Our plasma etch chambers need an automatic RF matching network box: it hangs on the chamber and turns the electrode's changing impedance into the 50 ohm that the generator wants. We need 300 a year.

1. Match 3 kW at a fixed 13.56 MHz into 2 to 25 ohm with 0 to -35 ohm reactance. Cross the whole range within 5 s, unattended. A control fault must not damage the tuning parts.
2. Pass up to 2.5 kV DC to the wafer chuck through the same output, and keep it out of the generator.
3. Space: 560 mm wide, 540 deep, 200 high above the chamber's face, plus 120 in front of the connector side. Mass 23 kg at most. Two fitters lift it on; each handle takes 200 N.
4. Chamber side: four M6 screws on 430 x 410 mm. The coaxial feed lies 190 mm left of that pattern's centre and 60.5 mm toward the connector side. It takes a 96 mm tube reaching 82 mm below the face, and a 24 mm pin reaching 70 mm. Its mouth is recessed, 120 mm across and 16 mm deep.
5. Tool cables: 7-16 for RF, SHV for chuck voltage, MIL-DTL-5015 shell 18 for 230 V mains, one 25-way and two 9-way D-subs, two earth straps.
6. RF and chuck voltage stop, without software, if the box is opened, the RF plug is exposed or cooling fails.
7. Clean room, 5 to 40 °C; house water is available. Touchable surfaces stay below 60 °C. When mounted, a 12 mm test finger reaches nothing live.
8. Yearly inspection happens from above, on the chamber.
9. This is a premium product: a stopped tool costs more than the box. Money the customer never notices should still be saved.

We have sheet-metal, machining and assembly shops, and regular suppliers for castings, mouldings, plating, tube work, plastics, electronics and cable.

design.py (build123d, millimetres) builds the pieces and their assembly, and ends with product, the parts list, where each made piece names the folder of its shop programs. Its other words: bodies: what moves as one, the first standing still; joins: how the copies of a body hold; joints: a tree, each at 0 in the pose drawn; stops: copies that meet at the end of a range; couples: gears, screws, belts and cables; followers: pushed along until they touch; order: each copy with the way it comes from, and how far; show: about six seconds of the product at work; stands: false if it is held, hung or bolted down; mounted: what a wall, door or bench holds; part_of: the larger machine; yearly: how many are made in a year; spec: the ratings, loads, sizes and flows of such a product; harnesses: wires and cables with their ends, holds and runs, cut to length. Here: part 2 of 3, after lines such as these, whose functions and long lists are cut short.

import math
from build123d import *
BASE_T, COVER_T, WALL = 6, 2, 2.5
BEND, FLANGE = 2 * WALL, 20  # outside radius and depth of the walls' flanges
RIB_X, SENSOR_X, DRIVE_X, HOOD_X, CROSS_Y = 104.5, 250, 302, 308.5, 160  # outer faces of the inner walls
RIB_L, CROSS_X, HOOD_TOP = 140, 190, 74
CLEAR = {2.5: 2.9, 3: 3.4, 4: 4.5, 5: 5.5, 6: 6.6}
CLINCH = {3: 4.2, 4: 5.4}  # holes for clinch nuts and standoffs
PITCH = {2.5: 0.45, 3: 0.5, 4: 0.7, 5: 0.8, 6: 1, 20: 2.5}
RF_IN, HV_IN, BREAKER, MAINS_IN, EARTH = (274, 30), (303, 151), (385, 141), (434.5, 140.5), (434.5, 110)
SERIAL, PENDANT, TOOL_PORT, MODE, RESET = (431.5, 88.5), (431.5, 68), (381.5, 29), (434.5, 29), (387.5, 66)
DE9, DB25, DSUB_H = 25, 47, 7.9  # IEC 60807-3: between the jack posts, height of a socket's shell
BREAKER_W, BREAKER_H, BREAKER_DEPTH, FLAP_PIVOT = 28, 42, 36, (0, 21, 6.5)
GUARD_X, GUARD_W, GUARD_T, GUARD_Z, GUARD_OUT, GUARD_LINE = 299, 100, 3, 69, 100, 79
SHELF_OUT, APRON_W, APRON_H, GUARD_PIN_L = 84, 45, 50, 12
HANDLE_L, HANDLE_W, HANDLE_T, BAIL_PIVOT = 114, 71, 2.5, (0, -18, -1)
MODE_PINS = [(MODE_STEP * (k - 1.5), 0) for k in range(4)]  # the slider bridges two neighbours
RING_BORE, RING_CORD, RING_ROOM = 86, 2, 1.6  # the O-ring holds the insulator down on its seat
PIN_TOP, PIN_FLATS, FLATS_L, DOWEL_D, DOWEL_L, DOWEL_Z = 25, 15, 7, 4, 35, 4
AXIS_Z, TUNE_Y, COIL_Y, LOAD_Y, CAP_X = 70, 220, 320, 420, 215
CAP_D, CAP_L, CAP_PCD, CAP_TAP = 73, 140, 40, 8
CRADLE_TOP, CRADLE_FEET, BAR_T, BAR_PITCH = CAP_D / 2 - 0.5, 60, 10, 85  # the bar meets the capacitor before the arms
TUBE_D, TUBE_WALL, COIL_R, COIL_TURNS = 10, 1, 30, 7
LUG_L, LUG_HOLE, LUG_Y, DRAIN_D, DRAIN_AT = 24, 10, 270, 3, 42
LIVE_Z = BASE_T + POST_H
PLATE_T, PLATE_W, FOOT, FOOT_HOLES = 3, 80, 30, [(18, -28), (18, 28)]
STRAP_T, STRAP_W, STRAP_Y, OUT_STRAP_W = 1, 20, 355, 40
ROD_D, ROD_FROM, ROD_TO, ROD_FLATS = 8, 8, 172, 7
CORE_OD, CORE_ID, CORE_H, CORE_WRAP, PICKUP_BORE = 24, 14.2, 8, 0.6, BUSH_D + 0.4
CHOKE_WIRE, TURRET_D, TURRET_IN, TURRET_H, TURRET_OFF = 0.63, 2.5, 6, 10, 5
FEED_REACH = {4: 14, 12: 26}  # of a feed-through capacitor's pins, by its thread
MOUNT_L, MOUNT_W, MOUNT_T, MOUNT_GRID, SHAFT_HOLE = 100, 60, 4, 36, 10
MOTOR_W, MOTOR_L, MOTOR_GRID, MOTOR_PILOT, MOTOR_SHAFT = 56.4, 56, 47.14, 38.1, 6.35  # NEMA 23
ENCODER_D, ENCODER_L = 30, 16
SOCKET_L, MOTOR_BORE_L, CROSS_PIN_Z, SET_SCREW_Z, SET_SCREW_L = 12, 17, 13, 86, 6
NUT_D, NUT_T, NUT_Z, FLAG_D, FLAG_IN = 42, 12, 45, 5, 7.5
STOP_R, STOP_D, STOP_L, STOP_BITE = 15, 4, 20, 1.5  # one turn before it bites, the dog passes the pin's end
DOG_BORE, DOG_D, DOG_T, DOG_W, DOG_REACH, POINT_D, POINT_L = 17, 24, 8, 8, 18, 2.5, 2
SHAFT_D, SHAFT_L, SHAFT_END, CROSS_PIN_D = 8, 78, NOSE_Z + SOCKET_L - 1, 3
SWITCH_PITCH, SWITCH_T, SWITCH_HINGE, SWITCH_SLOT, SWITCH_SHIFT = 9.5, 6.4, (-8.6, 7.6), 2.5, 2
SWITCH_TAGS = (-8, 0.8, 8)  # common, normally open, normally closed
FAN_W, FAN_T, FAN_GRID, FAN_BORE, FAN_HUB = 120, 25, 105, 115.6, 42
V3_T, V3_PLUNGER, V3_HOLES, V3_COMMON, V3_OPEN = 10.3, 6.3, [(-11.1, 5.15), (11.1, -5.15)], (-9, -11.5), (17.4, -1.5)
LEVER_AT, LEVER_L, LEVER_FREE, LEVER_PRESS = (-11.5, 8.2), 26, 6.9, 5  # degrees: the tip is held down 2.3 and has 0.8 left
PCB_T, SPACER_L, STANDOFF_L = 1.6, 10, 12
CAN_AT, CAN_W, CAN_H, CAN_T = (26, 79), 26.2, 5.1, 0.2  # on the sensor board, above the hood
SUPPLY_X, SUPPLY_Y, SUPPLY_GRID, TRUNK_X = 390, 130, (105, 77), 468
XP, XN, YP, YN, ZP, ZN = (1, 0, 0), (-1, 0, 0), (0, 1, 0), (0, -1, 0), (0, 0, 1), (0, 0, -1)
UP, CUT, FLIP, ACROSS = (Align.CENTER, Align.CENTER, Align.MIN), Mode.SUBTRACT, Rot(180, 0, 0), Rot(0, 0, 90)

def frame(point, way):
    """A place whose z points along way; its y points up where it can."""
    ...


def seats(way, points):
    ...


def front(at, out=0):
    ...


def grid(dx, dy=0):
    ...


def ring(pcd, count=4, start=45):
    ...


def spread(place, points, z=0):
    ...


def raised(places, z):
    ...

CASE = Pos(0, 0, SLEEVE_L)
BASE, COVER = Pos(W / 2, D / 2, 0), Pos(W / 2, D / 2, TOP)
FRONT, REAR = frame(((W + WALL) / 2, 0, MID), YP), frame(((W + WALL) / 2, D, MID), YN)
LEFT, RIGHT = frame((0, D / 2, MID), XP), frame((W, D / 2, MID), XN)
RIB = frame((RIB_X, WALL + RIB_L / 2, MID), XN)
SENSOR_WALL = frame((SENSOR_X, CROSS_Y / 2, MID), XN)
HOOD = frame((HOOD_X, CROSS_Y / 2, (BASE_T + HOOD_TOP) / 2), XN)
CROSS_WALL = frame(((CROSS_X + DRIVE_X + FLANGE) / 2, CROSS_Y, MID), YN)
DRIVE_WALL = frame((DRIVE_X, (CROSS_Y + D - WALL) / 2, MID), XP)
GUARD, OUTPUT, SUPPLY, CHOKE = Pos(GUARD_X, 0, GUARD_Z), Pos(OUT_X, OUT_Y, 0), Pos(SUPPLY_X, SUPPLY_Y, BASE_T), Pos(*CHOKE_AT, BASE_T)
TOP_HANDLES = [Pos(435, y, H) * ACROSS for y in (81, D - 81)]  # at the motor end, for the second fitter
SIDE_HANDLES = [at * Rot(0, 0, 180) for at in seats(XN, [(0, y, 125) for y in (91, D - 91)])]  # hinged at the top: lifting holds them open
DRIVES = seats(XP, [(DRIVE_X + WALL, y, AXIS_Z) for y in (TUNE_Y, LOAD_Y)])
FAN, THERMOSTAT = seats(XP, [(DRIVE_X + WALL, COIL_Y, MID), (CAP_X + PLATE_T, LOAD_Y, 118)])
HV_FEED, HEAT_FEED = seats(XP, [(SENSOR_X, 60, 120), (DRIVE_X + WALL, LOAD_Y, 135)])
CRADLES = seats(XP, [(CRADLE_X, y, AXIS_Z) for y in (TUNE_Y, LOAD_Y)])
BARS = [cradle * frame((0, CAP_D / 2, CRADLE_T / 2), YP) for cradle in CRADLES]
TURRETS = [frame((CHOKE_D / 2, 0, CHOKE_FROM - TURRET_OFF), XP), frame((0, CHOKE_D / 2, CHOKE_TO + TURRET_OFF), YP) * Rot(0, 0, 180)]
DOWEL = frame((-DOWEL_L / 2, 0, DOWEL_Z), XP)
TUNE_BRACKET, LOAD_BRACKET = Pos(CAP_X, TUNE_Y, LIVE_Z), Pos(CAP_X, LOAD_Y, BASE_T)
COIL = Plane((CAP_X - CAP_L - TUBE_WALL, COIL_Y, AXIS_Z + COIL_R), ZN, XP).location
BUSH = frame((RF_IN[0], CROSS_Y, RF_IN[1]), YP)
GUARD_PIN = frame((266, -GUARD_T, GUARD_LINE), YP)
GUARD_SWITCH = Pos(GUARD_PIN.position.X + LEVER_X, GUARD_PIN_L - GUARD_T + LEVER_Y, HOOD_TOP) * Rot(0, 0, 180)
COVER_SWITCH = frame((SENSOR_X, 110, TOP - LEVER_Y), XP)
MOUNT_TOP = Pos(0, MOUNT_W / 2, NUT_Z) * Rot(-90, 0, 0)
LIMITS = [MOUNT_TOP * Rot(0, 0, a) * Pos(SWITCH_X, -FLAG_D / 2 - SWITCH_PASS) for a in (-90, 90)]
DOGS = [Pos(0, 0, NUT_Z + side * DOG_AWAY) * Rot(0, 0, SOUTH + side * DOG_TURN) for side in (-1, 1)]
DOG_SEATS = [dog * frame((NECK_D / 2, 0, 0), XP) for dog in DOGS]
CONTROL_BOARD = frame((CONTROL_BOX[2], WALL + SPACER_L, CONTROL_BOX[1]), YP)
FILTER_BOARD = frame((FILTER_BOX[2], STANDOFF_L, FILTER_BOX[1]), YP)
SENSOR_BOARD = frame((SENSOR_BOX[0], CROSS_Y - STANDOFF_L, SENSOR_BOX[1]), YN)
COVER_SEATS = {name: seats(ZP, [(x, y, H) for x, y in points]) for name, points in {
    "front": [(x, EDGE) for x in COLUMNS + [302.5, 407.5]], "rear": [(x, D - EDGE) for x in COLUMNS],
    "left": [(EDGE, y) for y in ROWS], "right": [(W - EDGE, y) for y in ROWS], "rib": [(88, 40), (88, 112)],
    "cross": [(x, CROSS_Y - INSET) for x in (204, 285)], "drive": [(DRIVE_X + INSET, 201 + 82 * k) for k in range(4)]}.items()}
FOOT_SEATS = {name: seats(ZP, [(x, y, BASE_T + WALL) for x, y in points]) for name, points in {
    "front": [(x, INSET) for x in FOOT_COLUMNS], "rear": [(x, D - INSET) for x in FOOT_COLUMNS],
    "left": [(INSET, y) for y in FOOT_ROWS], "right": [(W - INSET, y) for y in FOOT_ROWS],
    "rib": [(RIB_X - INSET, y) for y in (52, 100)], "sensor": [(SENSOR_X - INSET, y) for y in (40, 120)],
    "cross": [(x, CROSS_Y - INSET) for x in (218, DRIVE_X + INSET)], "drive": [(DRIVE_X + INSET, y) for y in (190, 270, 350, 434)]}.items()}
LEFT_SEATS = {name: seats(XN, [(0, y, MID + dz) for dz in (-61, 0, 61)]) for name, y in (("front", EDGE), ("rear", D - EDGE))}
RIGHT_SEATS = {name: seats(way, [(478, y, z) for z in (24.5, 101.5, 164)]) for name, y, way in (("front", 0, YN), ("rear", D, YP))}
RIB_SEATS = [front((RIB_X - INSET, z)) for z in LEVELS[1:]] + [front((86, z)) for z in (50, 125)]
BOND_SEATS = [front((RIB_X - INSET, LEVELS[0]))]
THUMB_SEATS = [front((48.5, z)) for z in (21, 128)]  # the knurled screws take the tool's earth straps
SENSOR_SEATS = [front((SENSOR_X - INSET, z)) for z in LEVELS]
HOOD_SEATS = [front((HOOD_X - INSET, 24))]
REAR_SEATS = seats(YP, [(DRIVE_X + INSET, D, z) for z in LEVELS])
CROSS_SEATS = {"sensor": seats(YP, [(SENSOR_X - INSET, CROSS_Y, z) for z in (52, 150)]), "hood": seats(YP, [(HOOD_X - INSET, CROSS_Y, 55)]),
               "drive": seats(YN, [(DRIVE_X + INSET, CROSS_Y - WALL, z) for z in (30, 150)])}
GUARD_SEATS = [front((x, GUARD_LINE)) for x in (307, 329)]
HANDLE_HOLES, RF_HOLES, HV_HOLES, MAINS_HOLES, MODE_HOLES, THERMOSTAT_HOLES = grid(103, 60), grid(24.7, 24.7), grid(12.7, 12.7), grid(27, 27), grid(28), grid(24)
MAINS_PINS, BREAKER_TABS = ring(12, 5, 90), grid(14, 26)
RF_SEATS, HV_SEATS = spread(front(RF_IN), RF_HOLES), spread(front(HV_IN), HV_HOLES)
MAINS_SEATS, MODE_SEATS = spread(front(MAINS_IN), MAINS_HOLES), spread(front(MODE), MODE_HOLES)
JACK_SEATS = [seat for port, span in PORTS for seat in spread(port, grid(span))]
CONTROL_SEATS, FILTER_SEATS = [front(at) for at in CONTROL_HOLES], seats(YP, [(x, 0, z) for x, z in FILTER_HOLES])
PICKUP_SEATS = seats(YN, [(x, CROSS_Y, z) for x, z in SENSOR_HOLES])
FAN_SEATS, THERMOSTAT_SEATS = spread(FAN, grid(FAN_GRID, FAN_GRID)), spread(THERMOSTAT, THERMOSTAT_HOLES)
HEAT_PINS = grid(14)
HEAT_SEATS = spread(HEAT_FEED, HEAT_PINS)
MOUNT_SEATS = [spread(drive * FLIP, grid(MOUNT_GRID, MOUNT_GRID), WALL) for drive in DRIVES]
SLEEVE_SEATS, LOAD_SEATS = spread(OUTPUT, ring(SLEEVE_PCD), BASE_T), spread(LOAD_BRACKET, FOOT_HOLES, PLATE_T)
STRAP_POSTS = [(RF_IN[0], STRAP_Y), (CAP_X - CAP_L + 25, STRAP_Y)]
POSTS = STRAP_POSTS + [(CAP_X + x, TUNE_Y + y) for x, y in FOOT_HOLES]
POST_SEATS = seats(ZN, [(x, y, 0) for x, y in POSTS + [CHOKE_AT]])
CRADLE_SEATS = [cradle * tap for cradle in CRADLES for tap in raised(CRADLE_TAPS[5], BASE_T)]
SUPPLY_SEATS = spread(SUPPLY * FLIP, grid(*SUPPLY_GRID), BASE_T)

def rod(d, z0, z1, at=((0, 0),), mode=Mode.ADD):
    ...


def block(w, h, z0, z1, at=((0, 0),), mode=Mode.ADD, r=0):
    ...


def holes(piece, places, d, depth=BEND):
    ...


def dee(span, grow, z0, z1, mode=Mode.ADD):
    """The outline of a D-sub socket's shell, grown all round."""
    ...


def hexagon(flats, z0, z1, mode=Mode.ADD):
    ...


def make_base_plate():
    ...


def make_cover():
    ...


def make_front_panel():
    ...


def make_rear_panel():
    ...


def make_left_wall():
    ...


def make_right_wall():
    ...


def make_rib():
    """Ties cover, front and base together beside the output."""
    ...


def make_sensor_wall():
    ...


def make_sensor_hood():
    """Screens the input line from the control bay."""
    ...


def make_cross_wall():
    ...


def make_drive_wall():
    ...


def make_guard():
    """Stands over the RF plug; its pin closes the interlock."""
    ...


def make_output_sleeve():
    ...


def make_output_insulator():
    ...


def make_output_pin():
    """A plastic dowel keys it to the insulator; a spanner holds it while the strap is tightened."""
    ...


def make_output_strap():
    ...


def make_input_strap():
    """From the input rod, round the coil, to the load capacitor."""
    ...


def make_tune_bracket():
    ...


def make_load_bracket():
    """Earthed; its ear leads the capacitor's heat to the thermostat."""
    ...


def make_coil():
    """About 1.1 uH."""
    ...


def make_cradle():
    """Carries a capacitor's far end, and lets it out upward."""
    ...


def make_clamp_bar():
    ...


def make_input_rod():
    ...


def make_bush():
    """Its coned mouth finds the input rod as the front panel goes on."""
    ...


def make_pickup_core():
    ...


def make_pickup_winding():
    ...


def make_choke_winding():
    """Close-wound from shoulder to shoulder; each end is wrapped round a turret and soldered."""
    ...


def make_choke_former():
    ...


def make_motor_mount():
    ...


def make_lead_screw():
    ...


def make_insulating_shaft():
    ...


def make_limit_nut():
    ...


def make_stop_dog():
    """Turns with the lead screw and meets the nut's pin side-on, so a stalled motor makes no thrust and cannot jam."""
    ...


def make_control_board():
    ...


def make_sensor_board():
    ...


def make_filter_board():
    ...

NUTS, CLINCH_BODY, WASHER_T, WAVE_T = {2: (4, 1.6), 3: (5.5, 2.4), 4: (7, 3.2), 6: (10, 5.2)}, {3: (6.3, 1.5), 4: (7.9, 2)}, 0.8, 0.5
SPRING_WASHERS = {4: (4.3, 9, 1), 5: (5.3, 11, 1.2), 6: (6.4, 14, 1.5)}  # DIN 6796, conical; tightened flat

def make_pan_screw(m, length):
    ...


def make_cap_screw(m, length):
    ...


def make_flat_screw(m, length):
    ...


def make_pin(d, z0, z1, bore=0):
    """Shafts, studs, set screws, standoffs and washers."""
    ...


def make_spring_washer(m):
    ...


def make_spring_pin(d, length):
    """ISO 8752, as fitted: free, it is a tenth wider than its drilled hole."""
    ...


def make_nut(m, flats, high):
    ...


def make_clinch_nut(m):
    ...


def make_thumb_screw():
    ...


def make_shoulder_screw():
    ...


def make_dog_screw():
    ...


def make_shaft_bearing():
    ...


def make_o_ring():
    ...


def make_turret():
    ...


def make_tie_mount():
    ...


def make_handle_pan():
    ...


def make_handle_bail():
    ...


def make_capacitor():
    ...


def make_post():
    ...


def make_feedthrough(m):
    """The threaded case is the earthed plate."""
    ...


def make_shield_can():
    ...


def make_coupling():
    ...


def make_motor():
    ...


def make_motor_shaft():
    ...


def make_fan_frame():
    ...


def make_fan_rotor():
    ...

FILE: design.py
def make_microswitch():
    with BuildPart() as p:
        block(19.8, 10.2, 0, SWITCH_T, [(0, 2.2)])
        rod(2.35, 0, SWITCH_T, grid(SWITCH_PITCH), CUT)
        block(0.5, 6.4, 1.6, 4.8, [(x, -6.1) for x in SWITCH_TAGS])
        rod(1.3, 1.3, 5.1, [SWITCH_HINGE], CUT)
        block(2.9, 2.8, 2.15, 4.25, [(-2.5, 5.9)], CUT)
    return p.part


def make_roller_lever():
    with BuildPart() as p:
        with Locations(Pos(*SWITCH_HINGE) * Rot(0, 0, 12.5)):
            rod(1.2, 1.4, 5)
            block(16, 0.3, 1.4, 5, [(8, 0)])
            block(2, 3.4, 1.4, 5, [(16, 1.7)])
            rod(4.8, 1.7, 4.7, [(16, 3.4)])
        with Locations(frame((-2.5, 0, SWITCH_T / 2), YP)):
            rod(2, 6.3, 8.85)
    return p.part


def make_interlock():
    with BuildPart() as p:
        block(27.8, 15.9, 0, V3_T, r=1)
        block(3, 2, 0, V3_T, [LEVER_AT])
        block(3, 2, 2.4, V3_T - 2.4, [LEVER_AT], CUT)
        rod(1.4, 1, V3_T - 1, [LEVER_AT], CUT)
        rod(3.1, 0, V3_T, V3_HOLES, CUT)
        holes(Pos(), [frame((V3_PLUNGER, 8, V3_T / 2), YP)], 4, 6)
        block(0.5, 9, 2.75, V3_T - 2.75, [V3_COMMON])
        block(9, 0.5, 2.75, V3_T - 2.75, [V3_OPEN, (V3_OPEN[0], 4.5)])
    return p.part


def make_interlock_lever():
    with BuildPart() as p:
        rod(1.4, 1.1, V3_T - 1.1, [LEVER_AT])
        with Locations(Pos(*LEVER_AT) * Rot(0, 0, LEVER_FREE)):
            block(LEVER_L, 0.5, 2.95, V3_T - 2.95, [(LEVER_L / 2, 0.65)])
        with Locations(frame((V3_PLUNGER, 8.85, V3_T / 2), YP)):
            Cylinder(1.5, 4)
    return p.part


def make_thermostat():
    with BuildPart() as p:
        block(32, 9, 0, 1, r=4)
        rod(CLEAR[3], 0, 1, THERMOSTAT_HOLES, CUT)
        rod(16, 0, 11)
        block(6.3, 0.8, 11, 20, [(0, -5), (0, 5)])
    return p.part


def make_supply():
    with BuildPart() as p:
        block(112, 97, 0, 30, [(-8.5, 0)])
        block(129, 97, 0, 2.5)
        block(15, 68, 0, 17, [(55, -12.25)])
        block(15, 1.5, 0, 25, [(55, -45.5 + 9.5 * k) for k in range(8)])
        block(3, 80, 29, 30, [(8 * k - 52, 0) for k in range(12)], CUT)
        rod(3, 0, 2.5, grid(*SUPPLY_GRID), CUT)
    return p.part


# ---- Bought units on the front panel

def make_breaker():
    with BuildPart() as p:
        block(32, 50, 0, 3, r=1)
        block(BREAKER_W + 0.6, 7, 0, 9.5, [(0, FLAP_PIVOT[1] + 0.5)])
        block(BREAKER_W, BREAKER_H, -BREAKER_DEPTH, 0)
        block(21, 27, -6, 3, mode=CUT)
        block(6.3, 0.8, -BREAKER_DEPTH - 9, -BREAKER_DEPTH, BREAKER_TABS)
        with BuildSketch(Plane.YZ):  # snap wedges
            end = BREAKER_H / 2
            Polygon((end, -WALL), (end, -14), (end + 0.7, -WALL), align=None)
            mirror(about=Plane.YZ)
        extrude(amount=6, both=True)
        holes(Pos(), [frame(FLAP_PIVOT, XP)], 2.1, 16)
        holes(Pos(), [frame((0, 0, 1), XP)], 2.1, 12.5)
    return p.part


def make_breaker_rocker():
    with BuildPart() as p:
        with BuildSketch(Plane.YZ):
            Polygon((-12, -2), (12, -2), (12, 5), (0, 3.5), (-12, 5), align=None)
        extrude(amount=10.3, both=True)
        with Locations(frame((0, 0, 0), XP)):
            Cylinder(1, 24.6)
    return p.part


def make_breaker_flap():
    _, y, z = FLAP_PIVOT
    with BuildPart() as p:
        with BuildSketch(Plane.YZ):
            Polygon((-25, 3), (y - 6, 3), (y, z - 3), (y, z + 3), (y - 6, 13), (-10, 13), (-20, 9), (-23, 9), (-23, 14), (-25, 14), align=None)
            with Locations((y, z)):
                Circle(3)
        extrude(amount=16, both=True)
        with BuildSketch(Plane.YZ):
            Polygon((-23.5, 0), (y + 4, 0), (y + 4, 14), (y - 6, 14), (y - 6, 11.5), (-9.7, 11.5), (-19.7, 7.5), (-23.5, 7.5), align=None)
        extrude(amount=14.5, both=True, mode=CUT)
        with Locations(frame(FLAP_PIVOT, XP)):
            Cylinder(1, 30)
    return p.part


def make_mains_inlet():
    """MIL-DTL-5015 box receptacle, shell 18."""
    with BuildPart() as p:
        block(35, 35, 0, 3, r=4)
        rod(CLEAR[3], 0, 3, MAINS_HOLES, CUT)
        rod(28.6, 0, 19)
        rod(25.4, -12, 0)
        rod(24, 5, 19, mode=CUT)
        rod(2.4, -19, 16, MAINS_PINS)
    return p.part


def make_rf_jack():
    """IEC 61169-4 (7-16), M29 x 1.5."""
    with BuildPart() as p:
        block(32, 32, 0, 4, r=2)
        rod(CLEAR[3], 0, 4, RF_HOLES, CUT)
        rod(26, 0, 12)
        rod(29, 12, 22)
        rod(22.5, 20, 22, mode=CUT)
        rod(18.5, 10, 22, mode=CUT)
        rod(7, -ROD_FROM, 18.2)
        rod(5, 10, 22, mode=CUT)
        rod(16, -5, 0)
        rod(4, -ROD_FROM - 8, 0)
    return p.part


def make_hv_jack():
    """SHV, IEC 60498."""
    with BuildPart() as p:
        block(17.5, 17.5, -2 * WALL, -WALL, r=1.5)
        rod(2.5, -2 * WALL, 0, HV_HOLES, CUT)
        rod(9.6, -WALL, 17)
        rod(7, 5, 17, mode=CUT)
        rod(6, -14, 0)
        rod(2, -19, 0)
        with Locations(frame((0, 0, 11), XP)):
            rod(2, 4, 5.6)
            rod(2, -5.6, -4)
    return p.part


def make_hv_plug():
    with BuildPart() as p:
        rod(14, 6, 16)
        rod(15.5, 16, 22)
        rod(0.8, 16, 22, ring(15.5, 24), CUT)
        rod(13.5, 22, 39)
        hexagon(11, 39, 43)
        rod(9.6, 6, 17, mode=CUT)
        block(2.2, 12, 6, 12, mode=CUT)  # bayonet: in, then a quarter turn
        rod(12, 10, 12.1, mode=CUT)
    return p.part


def make_dsub_socket(span):
    with BuildPart() as p:
        block(span + 6, 12.5, -WALL - SPACER_L, -WALL, r=1)
        rod(3, -WALL - 6, -WALL, grid(span), CUT)
        dee(span, 0, -WALL, 3.5)
    return p.part


def make_jack_post():
    with BuildPart() as p:
        hexagon(4.5, 0, 4)
        rod(3, -7, 0)
        rod(2.5, 0.4, 4, mode=CUT)
    return p.part


def make_dsub_plug(span, nose):
    half = span / 2 + 4
    with BuildPart() as p:
        with BuildSketch(Plane.XZ) as s:
            Polygon((-half, 4), (half, 4), (half, 27), (nose / 2, 35), (nose / 2, 46), (-nose / 2, 46), (-nose / 2, 35), (-half, 27), align=None)
            fillet(s.vertices(), 2)
        extrude(amount=7.5, both=True)
        chamfer(p.faces().filter_by(Axis.Y).edges(), 0.8)
        dee(span, 0.6, -2, 4)
        dee(span, 0.05, -2, 4, CUT)
        rod(2.7, 4, 26, grid(span), CUT)
        rod(5.6, 26, 46, grid(span), CUT)
        rod(8, 38, 46, mode=CUT)
        with Locations(frame((0, 7.5, 28), YP)):
            rod(5.5, -1, 0, grid(span - 13), CUT)
            rod(4, -1, -0.2, grid(span - 13))
            block(nose - 7, 8, -0.6, 0, [(0, 11)], CUT)
    return p.part


def make_dust_cap():
    with BuildPart() as p:
        dee(DE9, 1, -WALL, 6)
        fillet(p.edges().group_by(Axis.Z)[-1], 0.8)
        dee(DE9, -0.02, -WALL, 5, CUT)
    return p.part


def make_mode_switch():
    with BuildPart() as p:
        block(34, 12, -WALL - 2, -WALL, r=2)
        block(22, 12, -WALL - SPACER_L, -WALL)
        rod(2.5, -WALL - 2, 0, MODE_HOLES, CUT)
        block(12, 6.1, -WALL - 4, 0, mode=CUT)
        block(0.5, 0.9, -WALL - SPACER_L - 3, -WALL - SPACER_L, MODE_PINS)
    return p.part


def make_mode_slider():
    with BuildPart() as p:
        block(6, 6, -WALL - 3.95, 4, r=0.8)
    return p.part


# ---- Copies, in the order of assembly

PLACES, JOINS, TIES = {}, [], []


def put(piece, places, travel=30, way=None, join=None, **more):
    """A step: copies come in along their own z, or from way; join: the copy they are fast to, and how."""
    have = PLACES.setdefault(piece, [])
    names = [f"{piece}-{len(have) + k + 1}" for k in range(len(places))]
    have += places
    JOINS.extend([name, *join] for name in names if join)
    return {"put": names, "from": way or direction(places[0], ZP), "travel": travel, **more}


def point(place, x=0, y=0, z=0):
    return [round(v, 3) for v in (CASE * place * Pos(x, y, z)).position]


def direction(place, way):
    return [round(v, 3) for v in (place * Pos(*way)).position - place.position]


def unit(first, *others):
    """The parts of a bought unit go in as one."""
    return {**first, "put": [name for step in (first, *others) for name in step["put"]]}


def group(name, way, travel, *steps, **more):
    return [{"group": name, "steps": list(steps)}, {"put": ["@" + name], "from": way, "travel": travel, **more}]


def nuts(m, sheet, places, grip):
    return put(f"Clinch nut M{m}", [p * FLIP for p in raised(places, -grip)], 4, join=(sheet + "-1", "press"))


def feet(name):
    """Screws of a wall's foot; they come straight down through its top flange."""
    return put("Cap screw M4x8", FOOT_SEATS[name], 200)


def lid_nuts(sheet, name):
    return nuts(3, sheet, COVER_SEATS[name], COVER_T + WALL)


def sprung(piece, places, travel=14, **more):
    """Screws or nuts on spring washers, which keep them tight through heat and shaking."""
    m = int(piece.rpartition("M")[2][0])
    return [put(f"Spring washer M{m}", places, travel, **more), put(piece, raised(places, SPRING_WASHERS[m][2]), travel, **more)]


def on_posts(places):
    """Ceramic takes light washers, and 1 N m at most."""
    return [put("Wave washer", places, 14), put("Cap screw M5x10", raised(places, WAVE_T), 14)]


def limit(place):
    screws = spread(place, grid(SWITCH_PITCH))
    return [unit(put("Microswitch", [place]), put("Roller lever", [place])),
            put("Screw M2x14", raised(screws, SWITCH_T)), put("Nut M2", [p * FLIP for p in raised(screws, -MOUNT_T)], 5)]


def interlock(place):
    hinge = Pos(*LEVER_AT)
    return [unit(put("Interlock", [place]), put("Interlock lever", [place * hinge * Rot(0, 0, -LEVER_PRESS) * hinge.inverse()])),
            put("Screw M3x16", spread(place, V3_HOLES, V3_T)), put("Nut M3", [p * FLIP for p in spread(place, V3_HOLES, -WALL)], 5)]


def handle(sheet, place, t):
    screws = spread(place, HANDLE_HOLES, HANDLE_T)
    return [nuts(4, sheet, screws, HANDLE_T + t), unit(put("Handle pan", [place]), put("Handle bail", [place])), put("Flat screw M4x8", screws)]


def ties(host, **places):
    TIES.extend(places)
    return put("Tie mount", list(places.values()), 10, join=(host, "glue"))


def drive(n, at):
    """Set screws and flag pin go in with thread locker."""
    motor, nut = at * Pos(0, 0, MOUNT_L) * FLIP, at * Pos(0, 0, NUT_Z)
    spindle = group(f"spindle {n}", YP, 60, put("Lead screw", [at]),
                    *group(f"nut {n}", XN, 50, put("Limit nut", [nut]), put("Stop pin", [nut * Pos(0, -STOP_R, -STOP_L / 2)], join=(f"Limit nut-{n}", "press"))),
                    *[step for dog, seat, way in zip(DOGS, DOG_SEATS, (XN, XP))
                      for step in (put("Stop dog", raised([at * dog], -DOG_T / 2), way=way), put("Dog screw", [at * seat]))])
    return group(f"drive {n}", XP, 90, put("Motor mount", [at]), put("Shaft bearing", [at], 10, join=(f"Motor mount-{n}", "press")), *spindle,
                 put("Insulating shaft", raised([at], SHAFT_END), way=XN),
                 put("Cross pin", [at * frame((-8, 0, CROSS_PIN_Z), XP)], join=(f"Lead screw-{n}", "press")),
                 unit(put("Motor", [motor], way=XP), put("Motor shaft", [motor])), *sprung("Cap screw M4x10", spread(motor * FLIP, grid(MOTOR_GRID, MOTOR_GRID), 5), 70),
                 put("Set screw", [at * frame((MOTOR_SHAFT / 2 - 0.5 + SET_SCREW_L, 0, SET_SCREW_Z), XP)]),
                 put("Flag pin", [nut * frame((0, NUT_D / 2, 0), YP)]), *[step for place in LIMITS for step in limit(at * place)],
                 ties(f"Motor mount-{n}", **{f"{side}{n}": at * MOUNT_TOP * Pos(x, -45) * ACROSS for side, x in (("fore", -20), ("aft", 20))}))


def capacitor(n, name, bracket, y, *more):
    """Slides onto the insulating shaft, which lines it up before its screws are tightened.
    The coupling is clamped last, with the drive on a dog and the capacitor a quarter turn off that end."""
    face = frame((CAP_X, y, AXIS_Z), XP)
    JOINS.append([f"Coupling-{n}", f"Insulating shaft-{n}", "clamp"])
    return group(name, ZP, 200, put(f"{name} bracket", [bracket]),
                 unit(put(f"{name} capacitor", raised([face], -CAP_L), way=XN), put(f"{name} shaft", [face])),
                 *sprung("Cap screw M5x10", spread(face, ring(CAP_PCD), PLATE_T)), put("Coupling", raised([face], 9), join=(f"{name} shaft-1", "clamp")),
                 *more, path=[[-12, 0, 0], [0, 0, 200]])


PICKUP = frame((RF_IN[0], CROSS_Y - STANDOFF_L - PCB_T, RF_IN[1]), YN)
STUD = frame((EARTH[0], 0, EARTH[1]), YP)
EARTH_SEATS = [STUD * Pos(0, 0, WALL + k * (SPRING_WASHERS[4][2] + NUTS[4][1])) for k in range(2)]  # one ring a nut, incoming earth first
TUNE_END, LOAD_END = seats(XN, [(CAP_X - CAP_L - STRAP_T, TUNE_Y, AXIS_Z), (CAP_X - CAP_L - 2 * TUBE_WALL - STRAP_T, LOAD_Y, AXIS_Z)])
TUNE_DRIVE, TUNE_UNIT = drive(1, DRIVES[0]), capacitor(1, "Tune", TUNE_BRACKET, TUNE_Y)  # built aside, and fitted over the input strap

# The screws under posts, cradles and choke, and those of fan and switches, have a locking patch
ORDER = [
    put("Base plate", [BASE]),
    put("Post", [Pos(x, y, BASE_T) for x, y in POSTS]), put("Cradle", CRADLES, way=ZP),
    *group("choke", ZP, 30, put("Choke former", [CHOKE]), *[put("Turret", [CHOKE * at], join=("Choke former-1", "press")) for at in TURRETS],
           put("Choke winding", [CHOKE], in_place="wound")),
    put("Flat screw M5x16", POST_SEATS + CRADLE_SEATS), put("Supply", [SUPPLY]), put("Flat screw M3x8", SUPPLY_SEATS),
    *group("output", ZN, 60, put("Output sleeve", [OUTPUT]),
           *group("centre", ZP, 90, put("Output pin", [OUTPUT]), put("Output insulator", [OUTPUT], 40), put("Dowel", [OUTPUT * DOWEL], 40, join=("Output pin-1", "press"))),
           put("O-ring", raised([OUTPUT], -RING_ROOM / 2))),
    *sprung("Cap screw M4x12", SLEEVE_SEATS),
    ties("Base plate-1", middle=Pos(TRUNK_X, 195, BASE_T), far=Pos(TRUNK_X, 290, BASE_T), spur=Pos(370, COIL_Y, BASE_T) * ACROSS,
         chuck=Pos(185, 95, BASE_T)),
    ties("Supply-1", mains=SUPPLY * frame((25, -48.5, 16), YN) * ACROSS, dc=SUPPLY * Pos(36, -30, 30), limits=SUPPLY * Pos(-35, -20, 30)),
    *group("drive wall", ZP, 200, put("Drive wall", [DRIVE_WALL]), lid_nuts("Drive wall", "drive"),
           nuts(3, "Drive wall", CROSS_SEATS["drive"], BEND), nuts(3, "Drive wall", REAR_SEATS, BEND),
           nuts(4, "Drive wall", FAN_SEATS + HEAT_SEATS, WALL)),
    feet("drive"), unit(put("Fan frame", [FAN]), put("Fan rotor", [FAN])), put("Screw M4x30", raised(FAN_SEATS, FAN_T), 35),
    put("Signal feed-through", HEAT_SEATS), *drive(2, DRIVES[1]), *sprung("Cap screw M4x8", MOUNT_SEATS[1]),
    *capacitor(2, "Load", LOAD_BRACKET, LOAD_Y, put("Thermostat", [THERMOSTAT]), put("Screw M3x6", raised(THERMOSTAT_SEATS, 1))),
    *sprung("Cap screw M5x10", LOAD_SEATS),
    put("Input strap", [Pos(RF_IN[0], ROD_TO, LIVE_Z)], 150), *on_posts([Pos(x, y, LIVE_Z + STRAP_T) for x, y in STRAP_POSTS]),
    *TUNE_DRIVE, *sprung("Cap screw M4x8", MOUNT_SEATS[0]), *TUNE_UNIT, *on_posts(spread(TUNE_BRACKET, FOOT_HOLES, PLATE_T)),
    put("Clamp bar", BARS), put("Clamp screw", [seat for bar in BARS for seat in spread(bar, grid(BAR_PITCH), BAR_T)]),
    *group("cross wall", YN, 60, put("Cross wall", [CROSS_WALL]), lid_nuts("Cross wall", "cross"),
           put("Standoff", PICKUP_SEATS, way=YP, join=("Cross wall-1", "press")), path=[[-3, 0, 0], [0, 0, 200]]),
    feet("cross"), put("Bush", [BUSH], way=YN),
    *group("sensor", YN, 40, put("Sensor board", [SENSOR_BOARD]), put("Shield can", spread(SENSOR_BOARD, [CAN_AT], PCB_T), join=("Sensor board-1", "solder")),
           *group("pick-up", YN, 30, put("Pick-up core", [PICKUP]), put("Pick-up winding", [PICKUP], join=("Sensor board-1", "glue"), in_place="wound"))),
    put("Screw M3x6", raised(PICKUP_SEATS, STANDOFF_L + PCB_T)),
    *group("sensor wall", YN, 160, put("Sensor wall", [SENSOR_WALL]), nuts(3, "Sensor wall", SENSOR_SEATS, BEND),
           nuts(3, "Sensor wall", CROSS_SEATS["sensor"], BEND), *interlock(COVER_SWITCH),
           put("HV feed-through", [HV_FEED]), put("Feed-through nut", raised([HV_FEED * FLIP], WALL))),
    feet("sensor"), put("Screw M3x8", CROSS_SEATS["sensor"], 10),
    *group("hood", YN, 170, put("Sensor hood", [HOOD]), nuts(4, "Sensor hood", HOOD_SEATS, BEND), nuts(3, "Sensor hood", CROSS_SEATS["hood"], BEND),
           *interlock(GUARD_SWITCH), ties("Sensor hood-1", roof=Pos(290, 75, HOOD_TOP) * ACROSS), path=[[0, 0, 2], [15, 0, 0], [0, -170, 0]]),
    put("Screw M3x8", CROSS_SEATS["hood"], 10), put("Screw M3x8", CROSS_SEATS["drive"]),
    *group("rib", ZP, 200, put("Rib", [RIB]), lid_nuts("Rib", "rib"), nuts(3, "Rib", RIB_SEATS, BEND), nuts(4, "Rib", BOND_SEATS, BEND)),
    feet("rib"),
    *group("front", YN, 180, put("Front panel", [FRONT]), lid_nuts("Front panel", "front"), nuts(3, "Front panel", LEFT_SEATS["front"], BEND),
           nuts(3, "Front panel", RF_SEATS + MAINS_SEATS, WALL), nuts(4, "Front panel", GUARD_SEATS + THUMB_SEATS, WALL),
           put("Standoff", FILTER_SEATS, way=YN, join=("Front panel-1", "press")), put("Stud M4x16", [STUD], way=YN, join=("Front panel-1", "press")),
           put("RF jack", [front(RF_IN)]), put("Cap screw M3x10", raised(RF_SEATS, 4)), put("Input rod", [frame((RF_IN[0], ROD_FROM, RF_IN[1]), YP)]),
           put("HV jack", [front(HV_IN)], way=YP), put("Screw M2.5x6", HV_SEATS)),
    feet("front"), put("Flat screw M3x8", RIB_SEATS + SENSOR_SEATS), put("Cap screw M4x10", HOOD_SEATS),
    put("Washer M4", BOND_SEATS), put("Screw M4x8", raised(BOND_SEATS, WASHER_T)), put("Thumb screw", THUMB_SEATS),
    *group("controller", YP, 30, put("Control board", [CONTROL_BOARD]),
           put("Socket DE9", [front(SERIAL), front(PENDANT)], join=("Control board-1", "solder")), put("Socket DB25", [front(TOOL_PORT)], join=("Control board-1", "solder")),
           unit(put("Mode switch", [front(MODE)], join=("Control board-1", "solder")), put("Mode slider", [front(MODE)])),
           put("Spacer", raised(CONTROL_SEATS, -WALL - SPACER_L)), put("Screw M3x6", [p * FLIP for p in raised(CONTROL_SEATS, -WALL - SPACER_L - PCB_T)])),
    put("Jack post", [seat * Rot(0, 0, 30) for seat in JACK_SEATS]), put("Screw M3x6", CONTROL_SEATS[:2]), put("Flat screw M3x6", CONTROL_SEATS[2:]), put("Screw M2.5x6", MODE_SEATS),
    put("Filter board", [FILTER_BOARD]), put("Screw M3x6", raised(FILTER_SEATS, STANDOFF_L + PCB_T)),
    put("Mains inlet", [front(MAINS_IN)]), put("Screw M3x8", raised(MAINS_SEATS, 3)),
    unit(put("Breaker", [front(BREAKER)], 60, join=("Front panel-1", "snap")), put("Breaker rocker", [front(BREAKER, 1) * Rot(10, 0, 0)]), put("Breaker flap", [front(BREAKER)])),
    *[step for seat in EARTH_SEATS for step in sprung("Nut M4", [seat])],
    *sprung("Cap screw M4x8", [frame((RF_IN[0], ROD_TO + STRAP_T, RF_IN[1]), YP)], path=[[0, 10, 0], [-20, 0, 0], [0, 0, 200]]),
    put("Coil", [COIL], 150, ZP), *sprung("Cap screw M6x12", [LOAD_END, frame((CAP_X - 2 * TUBE_WALL, LUG_Y, AXIS_Z), XN)]), put("Nut M6", [frame((CAP_X + PLATE_T, LUG_Y, AXIS_Z), XP)]),
    put("Output strap", raised([OUTPUT], PIN_TOP), 150), *sprung("Cap screw M6x10", raised([OUTPUT], PIN_TOP + STRAP_T)), *sprung("Cap screw M6x10", [TUNE_END]),
    *group("rear", YP, 40, put("Rear panel", [REAR]), lid_nuts("Rear panel", "rear"), nuts(3, "Rear panel", LEFT_SEATS["rear"], BEND)),
    feet("rear"), put("Flat screw M3x8", REAR_SEATS),
    *group("right", XP, 40, put("Right wall", [RIGHT]), lid_nuts("Right wall", "right"), *[nuts(4, "Right wall", s, BEND) for s in RIGHT_SEATS.values()]),
    feet("right"),
    *[step for s in RIGHT_SEATS.values() for step in (put("Washer M4", s), put("Screw M4x8", raised(s, WASHER_T)))],
    *group("left", XN, 40, put("Left wall", [LEFT]), lid_nuts("Left wall", "left"), *[step for at in SIDE_HANDLES for step in handle("Left wall", at, WALL)]),
    feet("left"), put("Flat screw M3x8", LEFT_SEATS["front"] + LEFT_SEATS["rear"]),
    *group("cover", ZP, 40, put("Cover", [COVER]), *[step for at in TOP_HANDLES for step in handle("Cover", at, COVER_T)]),
    put("Screw M3x6", sum(COVER_SEATS.values(), [])),
    *group("guard", YN, 40, put("Guard", [GUARD]), put("Stud M4x12", [GUARD_PIN], way=YN, join=("Guard-1", "press"))),
    put("Screw M4x8", raised(GUARD_SEATS, GUARD_T)),
    put("Dust cap", [front(SERIAL)], join=("Socket DE9-1", "press")), put("Plug DE9", [front(PENDANT)]), put("Plug DB25", [front(TOOL_PORT)]),
    put("Screw M2.5x25", raised(JACK_SEATS[2:], 26), 50),
    put("HV plug", [front(HV_IN)], join=("HV jack-1", "snap"), turn={"at": point(front(HV_IN)), "axis": YN, "angle": 90}),  # a sprung bayonet
]


def copies(piece, part):
    return [CASE * place * part for place in PLACES[piece]]


if __name__ == "__main__":
    assembly = Compound(children=[
        *copies("Base plate", make_base_plate()),  # Base plate
        *copies("Cover", make_cover()),  # Cover
        *copies("Front panel", make_front_panel()),  # Front panel
        *copies("Rear panel", make_rear_panel()),  # Rear panel
        *copies("Left wall", make_left_wall()),  # Left wall
        *copies("Right wall", make_right_wall()),  # Right wall
        *copies("Rib", make_rib()),  # Rib
        *copies("Sensor wall", make_sensor_wall()),  # Sensor wall
        *copies("Sensor hood", make_sensor_hood()),  # Sensor hood
        *copies("Cross wall", make_cross_wall()),  # Cross wall
        *copies("Drive wall", make_drive_wall()),  # Drive wall
        *copies("Guard", make_guard()),  # Guard
        *copies("Output sleeve", make_output_sleeve()),  # Output sleeve
        *copies("Output insulator", make_output_insulator()),  # Output insulator
        *copies("Output pin", make_output_pin()),  # Output pin
        *copies("Output strap", make_output_strap()),  # Output strap
        *copies("Input strap", make_input_strap()),  # Input strap
        *copies("Tune bracket", make_tune_bracket()),  # Tune bracket
        *copies("Load bracket", make_load_bracket()),  # Load bracket
        *copies("Coil", make_coil()),  # Coil
        *copies("Cradle", make_cradle()),  # Cradle
        *copies("Clamp bar", make_clamp_bar()),  # Clamp bar
        *copies("Input rod", make_input_rod()),  # Input rod
        *copies("Bush", make_bush()),  # Bush
        *copies("Pick-up core", make_pickup_core()),  # Pick-up core
        *copies("Pick-up winding", make_pickup_winding()),  # Pick-up winding
        *copies("Choke former", make_choke_former()),  # Choke former
        *copies("Choke winding", make_choke_winding()),  # Choke winding
        *copies("Motor mount", make_motor_mount()),  # Motor mount
        *copies("Lead screw", make_lead_screw()),  # Lead screw
        *copies("Insulating shaft", make_insulating_shaft()),  # Insulating shaft
        *copies("Limit nut", make_limit_nut()),  # Limit nut
        *copies("Stop dog", make_stop_dog()),  # Stop dog
        *copies("Control board", make_control_board()),  # Control board
        *copies("Sensor board", make_sensor_board()),  # Sensor board
        *copies("Filter board", make_filter_board()),  # Filter board
        *copies("Handle pan", make_handle_pan()),  # Handle pan
        *copies("Handle bail", make_handle_bail()),  # Handle bail
        *copies("Post", make_post()),  # Post
        *copies("Coupling", make_coupling()),  # Coupling
        *copies("Motor", make_motor()),  # Motor
        *copies("Motor shaft", make_motor_shaft()),  # Motor shaft
        *copies("Fan frame", make_fan_frame()),  # Fan frame
        *copies("Fan rotor", make_fan_rotor()),  # Fan rotor
        *copies("Microswitch", make_microswitch()),  # Microswitch
        *copies("Interlock", make_interlock()),  # Interlock
        *copies("Interlock lever", make_interlock_lever()),  # Interlock lever
        *copies("Thermostat", make_thermostat()),  # Thermostat
        *copies("Supply", make_supply()),  # Supply
        *copies("Breaker", make_breaker()),  # Breaker
        *copies("Breaker rocker", make_breaker_rocker()),  # Breaker rocker
        *copies("Breaker flap", make_breaker_flap()),  # Breaker flap
        *copies("Mains inlet", make_mains_inlet()),  # Mains inlet
        *copies("RF jack", make_rf_jack()),  # RF jack
        *copies("HV jack", make_hv_jack()),  # HV jack
        *copies("HV plug", make_hv_plug()),  # HV plug
        *copies("Jack post", make_jack_post()),  # Jack post
        *copies("Dust cap", make_dust_cap()),  # Dust cap
        *copies("Mode switch", make_mode_switch()),  # Mode switch
        *copies("Mode slider", make_mode_slider()),  # Mode slider
        *copies("Thumb screw", make_thumb_screw()),  # Thumb screw
        *copies("HV feed-through", make_feedthrough(12)),  # HV feed-through
        *copies("Signal feed-through", make_feedthrough(4)),  # Signal feed-through
        *copies("Feed-through nut", make_nut(12, 18, 6)),  # Feed-through nut
        *copies("Turret", make_turret()),  # Turret
        *copies("Shield can", make_shield_can()),  # Shield can
        *copies("O-ring", make_o_ring()),  # O-ring
        *copies("Dowel", make_pin(DOWEL_D, 0, DOWEL_L)),  # Dowel
        *copies("Shaft bearing", make_shaft_bearing()),  # Shaft bearing
        *copies("Tie mount", make_tie_mount()),  # Tie mount
        *copies("Tune capacitor", make_capacitor()),  # Tune capacitor
        *copies("Load capacitor", make_capacitor()),  # Load capacitor
        *copies("Tune shaft", make_pin(6, -9.9, 20)),  # Tune shaft
        *copies("Load shaft", make_pin(6, -9.9, 20)),  # Load shaft
        *copies("Roller lever", make_roller_lever()),  # Roller lever
        *copies("Socket DE9", make_dsub_socket(DE9)),  # Socket DE9
        *copies("Socket DB25", make_dsub_socket(DB25)),  # Socket DB25
        *copies("Plug DE9", make_dsub_plug(DE9, 22)),  # Plug DE9
        *copies("Plug DB25", make_dsub_plug(DB25, 32)),  # Plug DB25
        *copies("Set screw", make_pin(4, -SET_SCREW_L, 0)),  # Set screw
        *copies("Dog screw", make_dog_screw()),  # Dog screw
        *copies("Clamp screw", make_pan_screw(4, 20)),  # Clamp screw
        *copies("Cross pin", make_spring_pin(CROSS_PIN_D, 16)),  # Cross pin
        *copies("Flag pin", make_shoulder_screw()),  # Flag pin
        *copies("Stop pin", make_spring_pin(STOP_D, STOP_L)),  # Stop pin
        *copies("Standoff", make_pin(CLINCH[3], 0, STANDOFF_L, 3)),  # Standoff
        *copies("Stud M4x12", make_pin(4, 0, GUARD_PIN_L)),  # Stud M4x12
        *copies("Stud M4x16", make_pin(4, 0, 16)),  # Stud M4x16
        *copies("Spacer", make_nut(3, 5.5, SPACER_L)),  # Spacer
        *copies("Nut M2", make_nut(2, *NUTS[2])),  # Nut M2
        *copies("Nut M3", make_nut(3, *NUTS[3])),  # Nut M3
        *copies("Nut M4", make_nut(4, *NUTS[4])),  # Nut M4
        *copies("Nut M6", make_nut(6, *NUTS[6])),  # Nut M6
        *copies("Washer M4", make_pin(9, 0, WASHER_T, 4.3)),  # Washer M4
        *copies("Wave washer", make_pin(10, 0, WAVE_T, 5.3)),  # Wave washer
        *copies("Spring washer M4", make_spring_washer(4)),  # Spring washer M4
        *copies("Spring washer M5", make_spring_washer(5)),  # Spring washer M5
        *copies("Spring washer M6", make_spring_washer(6)),  # Spring washer M6
        *copies("Clinch nut M3", make_clinch_nut(3)),  # Clinch nut M3
        *copies("Clinch nut M4", make_clinch_nut(4)),  # Clinch nut M4
        *copies("Screw M2x14", make_pan_screw(2, 14)),  # Screw M2x14
        *copies("Screw M2.5x6", make_pan_screw(2.5, 6)),  # Screw M2.5x6
        *copies("Screw M2.5x25", make_pan_screw(2.5, 25)),  # Screw M2.5x25
        *copies("Screw M3x6", make_pan_screw(3, 6)),  # Screw M3x6
        *copies("Screw M3x8", make_pan_screw(3, 8)),  # Screw M3x8
        *copies("Screw M3x16", make_pan_screw(3, 16)),  # Screw M3x16
        *copies("Screw M4x8", make_pan_screw(4, 8)),  # Screw M4x8
        *copies("Screw M4x30", make_pan_screw(4, 30)),  # Screw M4x30
        *copies("Cap screw M3x10", make_cap_screw(3, 10)),  # Cap screw M3x10
        *copies("Cap screw M4x8", make_cap_screw(4, 8)),  # Cap screw M4x8
        *copies("Cap screw M4x10", make_cap_screw(4, 10)),  # Cap screw M4x10
        *copies("Cap screw M4x12", make_cap_screw(4, 12)),  # Cap screw M4x12
        *copies("Cap screw M5x10", make_cap_screw(5, 10)),  # Cap screw M5x10
        *copies("Cap screw M6x10", make_cap_screw(6, 10)),  # Cap screw M6x10
        *copies("Cap screw M6x12", make_cap_screw(6, 12)),  # Cap screw M6x12
        *copies("Flat screw M3x6", make_flat_screw(3, 6)),  # Flat screw M3x6
        *copies("Flat screw M3x8", make_flat_screw(3, 8)),  # Flat screw M3x8
        *copies("Flat screw M4x8", make_flat_screw(4, 8)),  # Flat screw M4x8
        *copies("Flat screw M5x16", make_flat_screw(5, 16)),  # Flat screw M5x16
    ])


# ---- Product

def made(material, finish, *names, **more):
    return {name: {"folder": name.lower().replace(" ", "_").replace("-", ""), "material": material, "finish": finish, **more} for name in names}


def bought(name, material, finish, grams, *threads, **more):
    return {"bought": name, "material": material, "finish": finish, "grams": grams, "threads": sum(threads, []), **more}


def threads(m, z0, z1, at=((0, 0),), male=False, pitch=None):
    return [{"male": male, "d": m, "pitch": pitch or PITCH[m], "from": [x, y, z0], "to": [x, y, z1]} for x, y in at]

def joint(name, kind, place, at, axis, span=None, **more):
    return {"name": name, "type": kind, "on": "case", "moves": name, "at": point(place, *at), "axis": direction(place, axis), **({"range": span} if span else {}), **more}


# ---- Wiring

def via(x, y, z):
    return point(Pos(), x, y, z)


def plug(name, ref, **more):
    return {"board": f"{name} board-1", "ref": ref, **more}


def end(copy, by, place, out, *pins, **more):
    """Wire ends at points of a piece, numbered from 1."""
    middle = [sum(v) / len(pins) for v in zip(*pins)]
    return {"on": copy, "by": by, "at": point(place, *middle), "out": direction(place, out), **more,
            **({"pins": {str(n): point(place, *pin) for n, pin in enumerate(pins, 1)}} if pins[1:] else {})}


def limit_tags(n):
    """Common and normally closed."""
    return end(f"Microswitch-{n}", "solder", PLACES["Microswitch"][n - 1], ZP, *[(x, -8, 4.8) for x in SWITCH_TAGS[::2]])


def interlock_tags(n):
    """Common and normally open."""
    return end(f"Interlock-{n}", "solder", PLACES["Interlock"][n - 1], ZP, *[(x, y, V3_T - 2.75) for x, y in (V3_COMMON, V3_OPEN)])


def heat_pin(n, side):
    return end(f"Signal feed-through-{n}", "solder", HEAT_SEATS[n - 1], (0, 0, side), (0, 0, side * FEED_REACH[4]))


def hv_pin(side):
    return end("HV feed-through-1", "solder", HV_FEED, (0, 0, side), (0, 0, side * FEED_REACH[12]))


def turret(n):
    return end(f"Turret-{n}", "solder", CHOKE * TURRETS[n - 1], ZP, (0, 0, TURRET_H))


def supply(*screws):
    return end("Supply-1", "fork", SUPPLY, XP, *[(55, 9.5 * k - 40.75, 17) for k in screws])


def tied(*names):
    return {name: {"tie": f"Tie mount-{n}", "at": point(place, z=8), "along": direction(place, YP)}
            for n, (name, place) in enumerate(zip(TIES, PLACES["Tie mount"]), 1) if name in names}


def breakout(x, y, z, along):
    return {"at": via(x, y, z), "along": along}


PHASES, LIMIT_NETS = {"B2": "black", "B1": "green", "A1": "red", "A2": "blue"}, ("TMIN", "TMAX", "LMIN", "LMAX")
ENCODER_NETS = {"+5V": "red", "GND": "black", "{}QA": "white", "{}QB": "grey"}
HV_WIRE, CHOKE_AMPS = "AWG20 red silicone 10 kV", 0.8  # the choke's RF current ends in the feed-through capacitor
# Ring terminals lie under their spring washers and raise them by 0.8
HARNESSES = [
    {"name": "Mains", "after": "Nut M4-2",
     "ends": {"inlet": end("Mains inlet-1", "solder", front(MAINS_IN), ZN, *[(x, y, -19) for x, y in MAINS_PINS[:2]]),
              "earth pin": end("Mains inlet-1", "solder", front(MAINS_IN), ZN, (*MAINS_PINS[3], -19)),
              **{name: end("Stud M4x16-1", "ring M4", seat, way, (0, 0, 0), row=YP) for name, seat, way in zip(("stud", "bond"), EARTH_SEATS, (XN, XP))},
              **{name: end("Breaker-1", "spade 6.3", front(BREAKER), ZN, *[(x, y, -BREAKER_DEPTH - 1) for x, y in BREAKER_TABS[k::2]]) for k, name in enumerate(("load", "line"))},
              "supply": supply(0, 1, 2)},
     "holds": tied("mains"),
     "runs": [["inlet", 75, "line"], {"via": ["load", 140, "mains", 74, "supply"], "cover": "sleeve"}, ["earth pin", 60, "stud"], ["bond", 145, "mains"]],
     "wires": [*[[net + side, f"{a}.{n}", f"{b}.{n}", f"0.75 mm2 {colour}", 1] for side, a, b in (("", "inlet", "line"), ("1", "load", "supply"))
                 for n, net, colour in ((1, "L", "brown"), (2, "N", "blue"))],
               *[["PE", *link, "0.75 mm2 green-yellow"] for link in (("earth pin.1", "stud.1"), ("bond.1", "supply.3"))]]},
    {"name": "24 V", "after": "Nut M4-2", "ends": {"supply": supply(5, 4), "board": plug("Control", "J1")}, "holds": tied("dc"),
     "runs": [{"via": ["supply", 68, "dc", 100, "board"], "cover": "twisted"}],
     "wires": [["VIN", "supply.1", "board.1", "AWG20 red", 2], ["GND", "supply.2", "board.2", "AWG20 black", 2]]},
    {"name": "Motors", "after": "Nut M4-2",
     "ends": {"J2": plug("Control", "J2"), "J3": plug("Control", "J3", keyed="labels"), "J4": plug("Control", "J4", keyed="labels"),
              "T": end("Motor-1", "lead", DRIVES[0], XP, (MOTOR_W / 2, 0, MOUNT_L + MOTOR_L - 8), row=ZP),
              "L": end("Motor-2", "lead", DRIVES[1], XN, (-MOTOR_W / 2, 0, MOUNT_L + MOTOR_L - 8), row=ZP),
              "fan": end("Fan frame-1", "lead", FAN, YN, (0, -FAN_W / 2, FAN_T - 3), row=YP)},
     "holds": {"fork": breakout(462, 70, 62, [0.2, 1, 0]), **tied("middle", "far", "spur")},
     "runs": [["J2", 50, "fork"], ["J3", 50, "fork"], ["J4", 70, "fork"], {"via": ["fork", 140, "middle", 96, "far"], "cover": "sleeve"},
              ["far", 95, "T"], ["far", 125, "L"], ["far", 115, "spur", 55, "fan"]],
     "wires": [*[[a + phase, f"{ref}.{n}", f"{a}.{n}", f"AWG22 {colour}", 1.2] for a, ref in (("T", "J3"), ("L", "J4")) for n, (phase, colour) in enumerate(PHASES.items(), 1)],
               ["+24V", "J2.1", "fan.1", "AWG24 red", 0.2], ["GND", "J2.2", "fan.2", "AWG24 black", 0.2], ["SPIN", "J2.3", "fan.3", "AWG24 yellow", 0.005]]},
    {"name": "Limits", "after": "Nut M4-2",
     "ends": {"J5": plug("Control", "J5"), "J12": plug("Control", "J12"), **{net: limit_tags(n) for n, net in enumerate(LIMIT_NETS, 1)},
              **{a: end(f"Motor-{n}", "lead", DRIVES[n - 1], YP, (0, ENCODER_D / 2, MOUNT_L + MOTOR_L + ENCODER_L / 2), row=YP) for n, a in enumerate("TL", 1)},
              "heat1": heat_pin(1, 1), "heat2": heat_pin(2, 1)},
     "holds": {"fork": breakout(375, 60, 62, [-0.4, 1, -0.3]), **tied("limits", "fore1", "aft1", "fore2", "aft2")},
     "runs": [["J5", 55, "fork"], ["J12", 50, "fork"], {"via": ["fork", 60, "limits", 130, "fore1", 42, "aft1", 163, "fore2", 42, "aft2"], "cover": "ties"},
              ["fore1", 50, "TMIN"], ["aft1", 65, "TMAX"], ["aft1", 100, "T"], ["fore2", 50, "LMIN"], ["aft2", 65, "LMAX"], ["aft2", 100, "L"],
              ["fore2", 95, "heat1"], ["aft2", 95, "heat2"]],
     "wires": [*[[name, f"J5.{2 * k + n}", f"{net}.{n}", f"AWG26 {colour}", 0.005] for k, net in enumerate(LIMIT_NETS) for n, name, colour in ((1, net, "white"), (2, "GND", "black"))],
               *[[net.format(a), f"J12.{4 * k + n}", f"{a}.{n}", f"AWG26 {colour}", 0.03] for k, a in enumerate("TL") for n, (net, colour) in enumerate(ENCODER_NETS.items(), 1)],
               ["LOOP_A", "J12.9", "heat1.1", "AWG26 yellow", 0.1], ["COOL", "J12.10", "heat2.1", "AWG26 yellow", 0.1]]},
    {"name": "Thermostat", "after": "Clamp screw-4",
     "ends": {"heat": end("Thermostat-1", "spade 6.3", THERMOSTAT, ZP, (0, -5, 12), (0, 5, 12)),
              "wall": end("Signal feed-through-1", "solder", HEAT_FEED, ZN, *[(x, y, -FEED_REACH[4]) for x, y in HEAT_PINS])},
     "runs": [{"via": ["heat", 55, "wall"], "cover": "twisted"}],
     "wires": [[net, f"heat.{n}", f"wall.{n}", "AWG22 PTFE yellow", 0.1] for n, net in ((1, "LOOP_A"), (2, "COOL"))]},
    {"name": "Sensor and interlock", "after": "Nut M4-2",
     "ends": {"J6": plug("Control", "J6"), "J7": plug("Control", "J7"), "sensor": plug("Sensor", "J1"), "cover": interlock_tags(1), "guard": interlock_tags(2)},
     "holds": {"fork": breakout(335, 60, 80, [-0.5, 1, 0.3]), **tied("roof")},
     "runs": [["J6", 45, "fork"], ["J7", 50, "fork", 50, "roof"], {"via": ["roof", 85, "sensor"], "cover": "twisted"}, ["roof", 125, "cover"], ["roof", 65, "guard"]],
     "wires": [*[[net, f"J6.{n}", f"sensor.{n}", f"AWG26 {colour}", 0.03] for n, (net, colour) in enumerate({"+5V": "red", "GND": "black", "MAG": "white", "PHASE": "grey"}.items(), 1)],
               *[[*link, "AWG24 yellow", 0.1] for link in (("AIR", "J7.1", "cover.1"), ("SHUT", "cover.2", "guard.1"), ("LOOP_B", "guard.2", "J7.2"))]]},
    {"name": "Pick-up", "after": "@sensor",
     "ends": {"winding": end("Pick-up winding-1", "lead", PICKUP, ZP, ((CORE_OD + CORE_ID) / 4, 0, CORE_H + 2 * CORE_WRAP), row=ZP), "board": plug("Sensor", "L1")},
     "runs": [["winding", 20, "board"]], "wires": [[net, f"winding.{n}", f"board.{n}", "AWG24 PTFE white", 0.3] for n, net in ((1, "AMPS"), (2, "GND"))]},  # the enamelled ends in PTFE sleeve
    {"name": "Chuck inlet", "after": "Nut M4-2", "ends": {"jack": end("HV jack-1", "solder", front(HV_IN), ZN, (0, 0, -19)), "filter": plug("Filter", "J1")},
     "runs": [["jack", 36, "filter"]], "wires": [["HV_IN", "jack.1", "filter.1", HV_WIRE, 0.001]]},
    {"name": "Chuck feed", "after": "Nut M4-2", "ends": {"filter": plug("Filter", "J2"), "wall": hv_pin(1)},
     "runs": [["filter", 75, "wall"]], "wires": [["HV_OUT", "filter.1", "wall.1", HV_WIRE, 0.001]]},
    {"name": "Choke return", "after": "@sensor wall", "ends": {"wall": hv_pin(-1), "choke": turret(1)}, "holds": tied("chuck"),
     "runs": [["wall", 145, "chuck", 60, "choke"]], "wires": [["HV_OUT", "wall.1", "choke.1", HV_WIRE, CHOKE_AMPS]]},
    {"name": "Choke link", "after": "Output strap-1",
     "ends": {"choke": turret(2), "ring": end("Output strap-1", "ring M6", TUNE_END, XP, (0, 0, 0), row=XN)},
     "runs": [["choke", 110, via(110, 160, 88), via(74, 175, 74), "ring"]], "wires": [["ELECTRODE", "choke.1", "ring.1", HV_WIRE, CHOKE_AMPS]]},
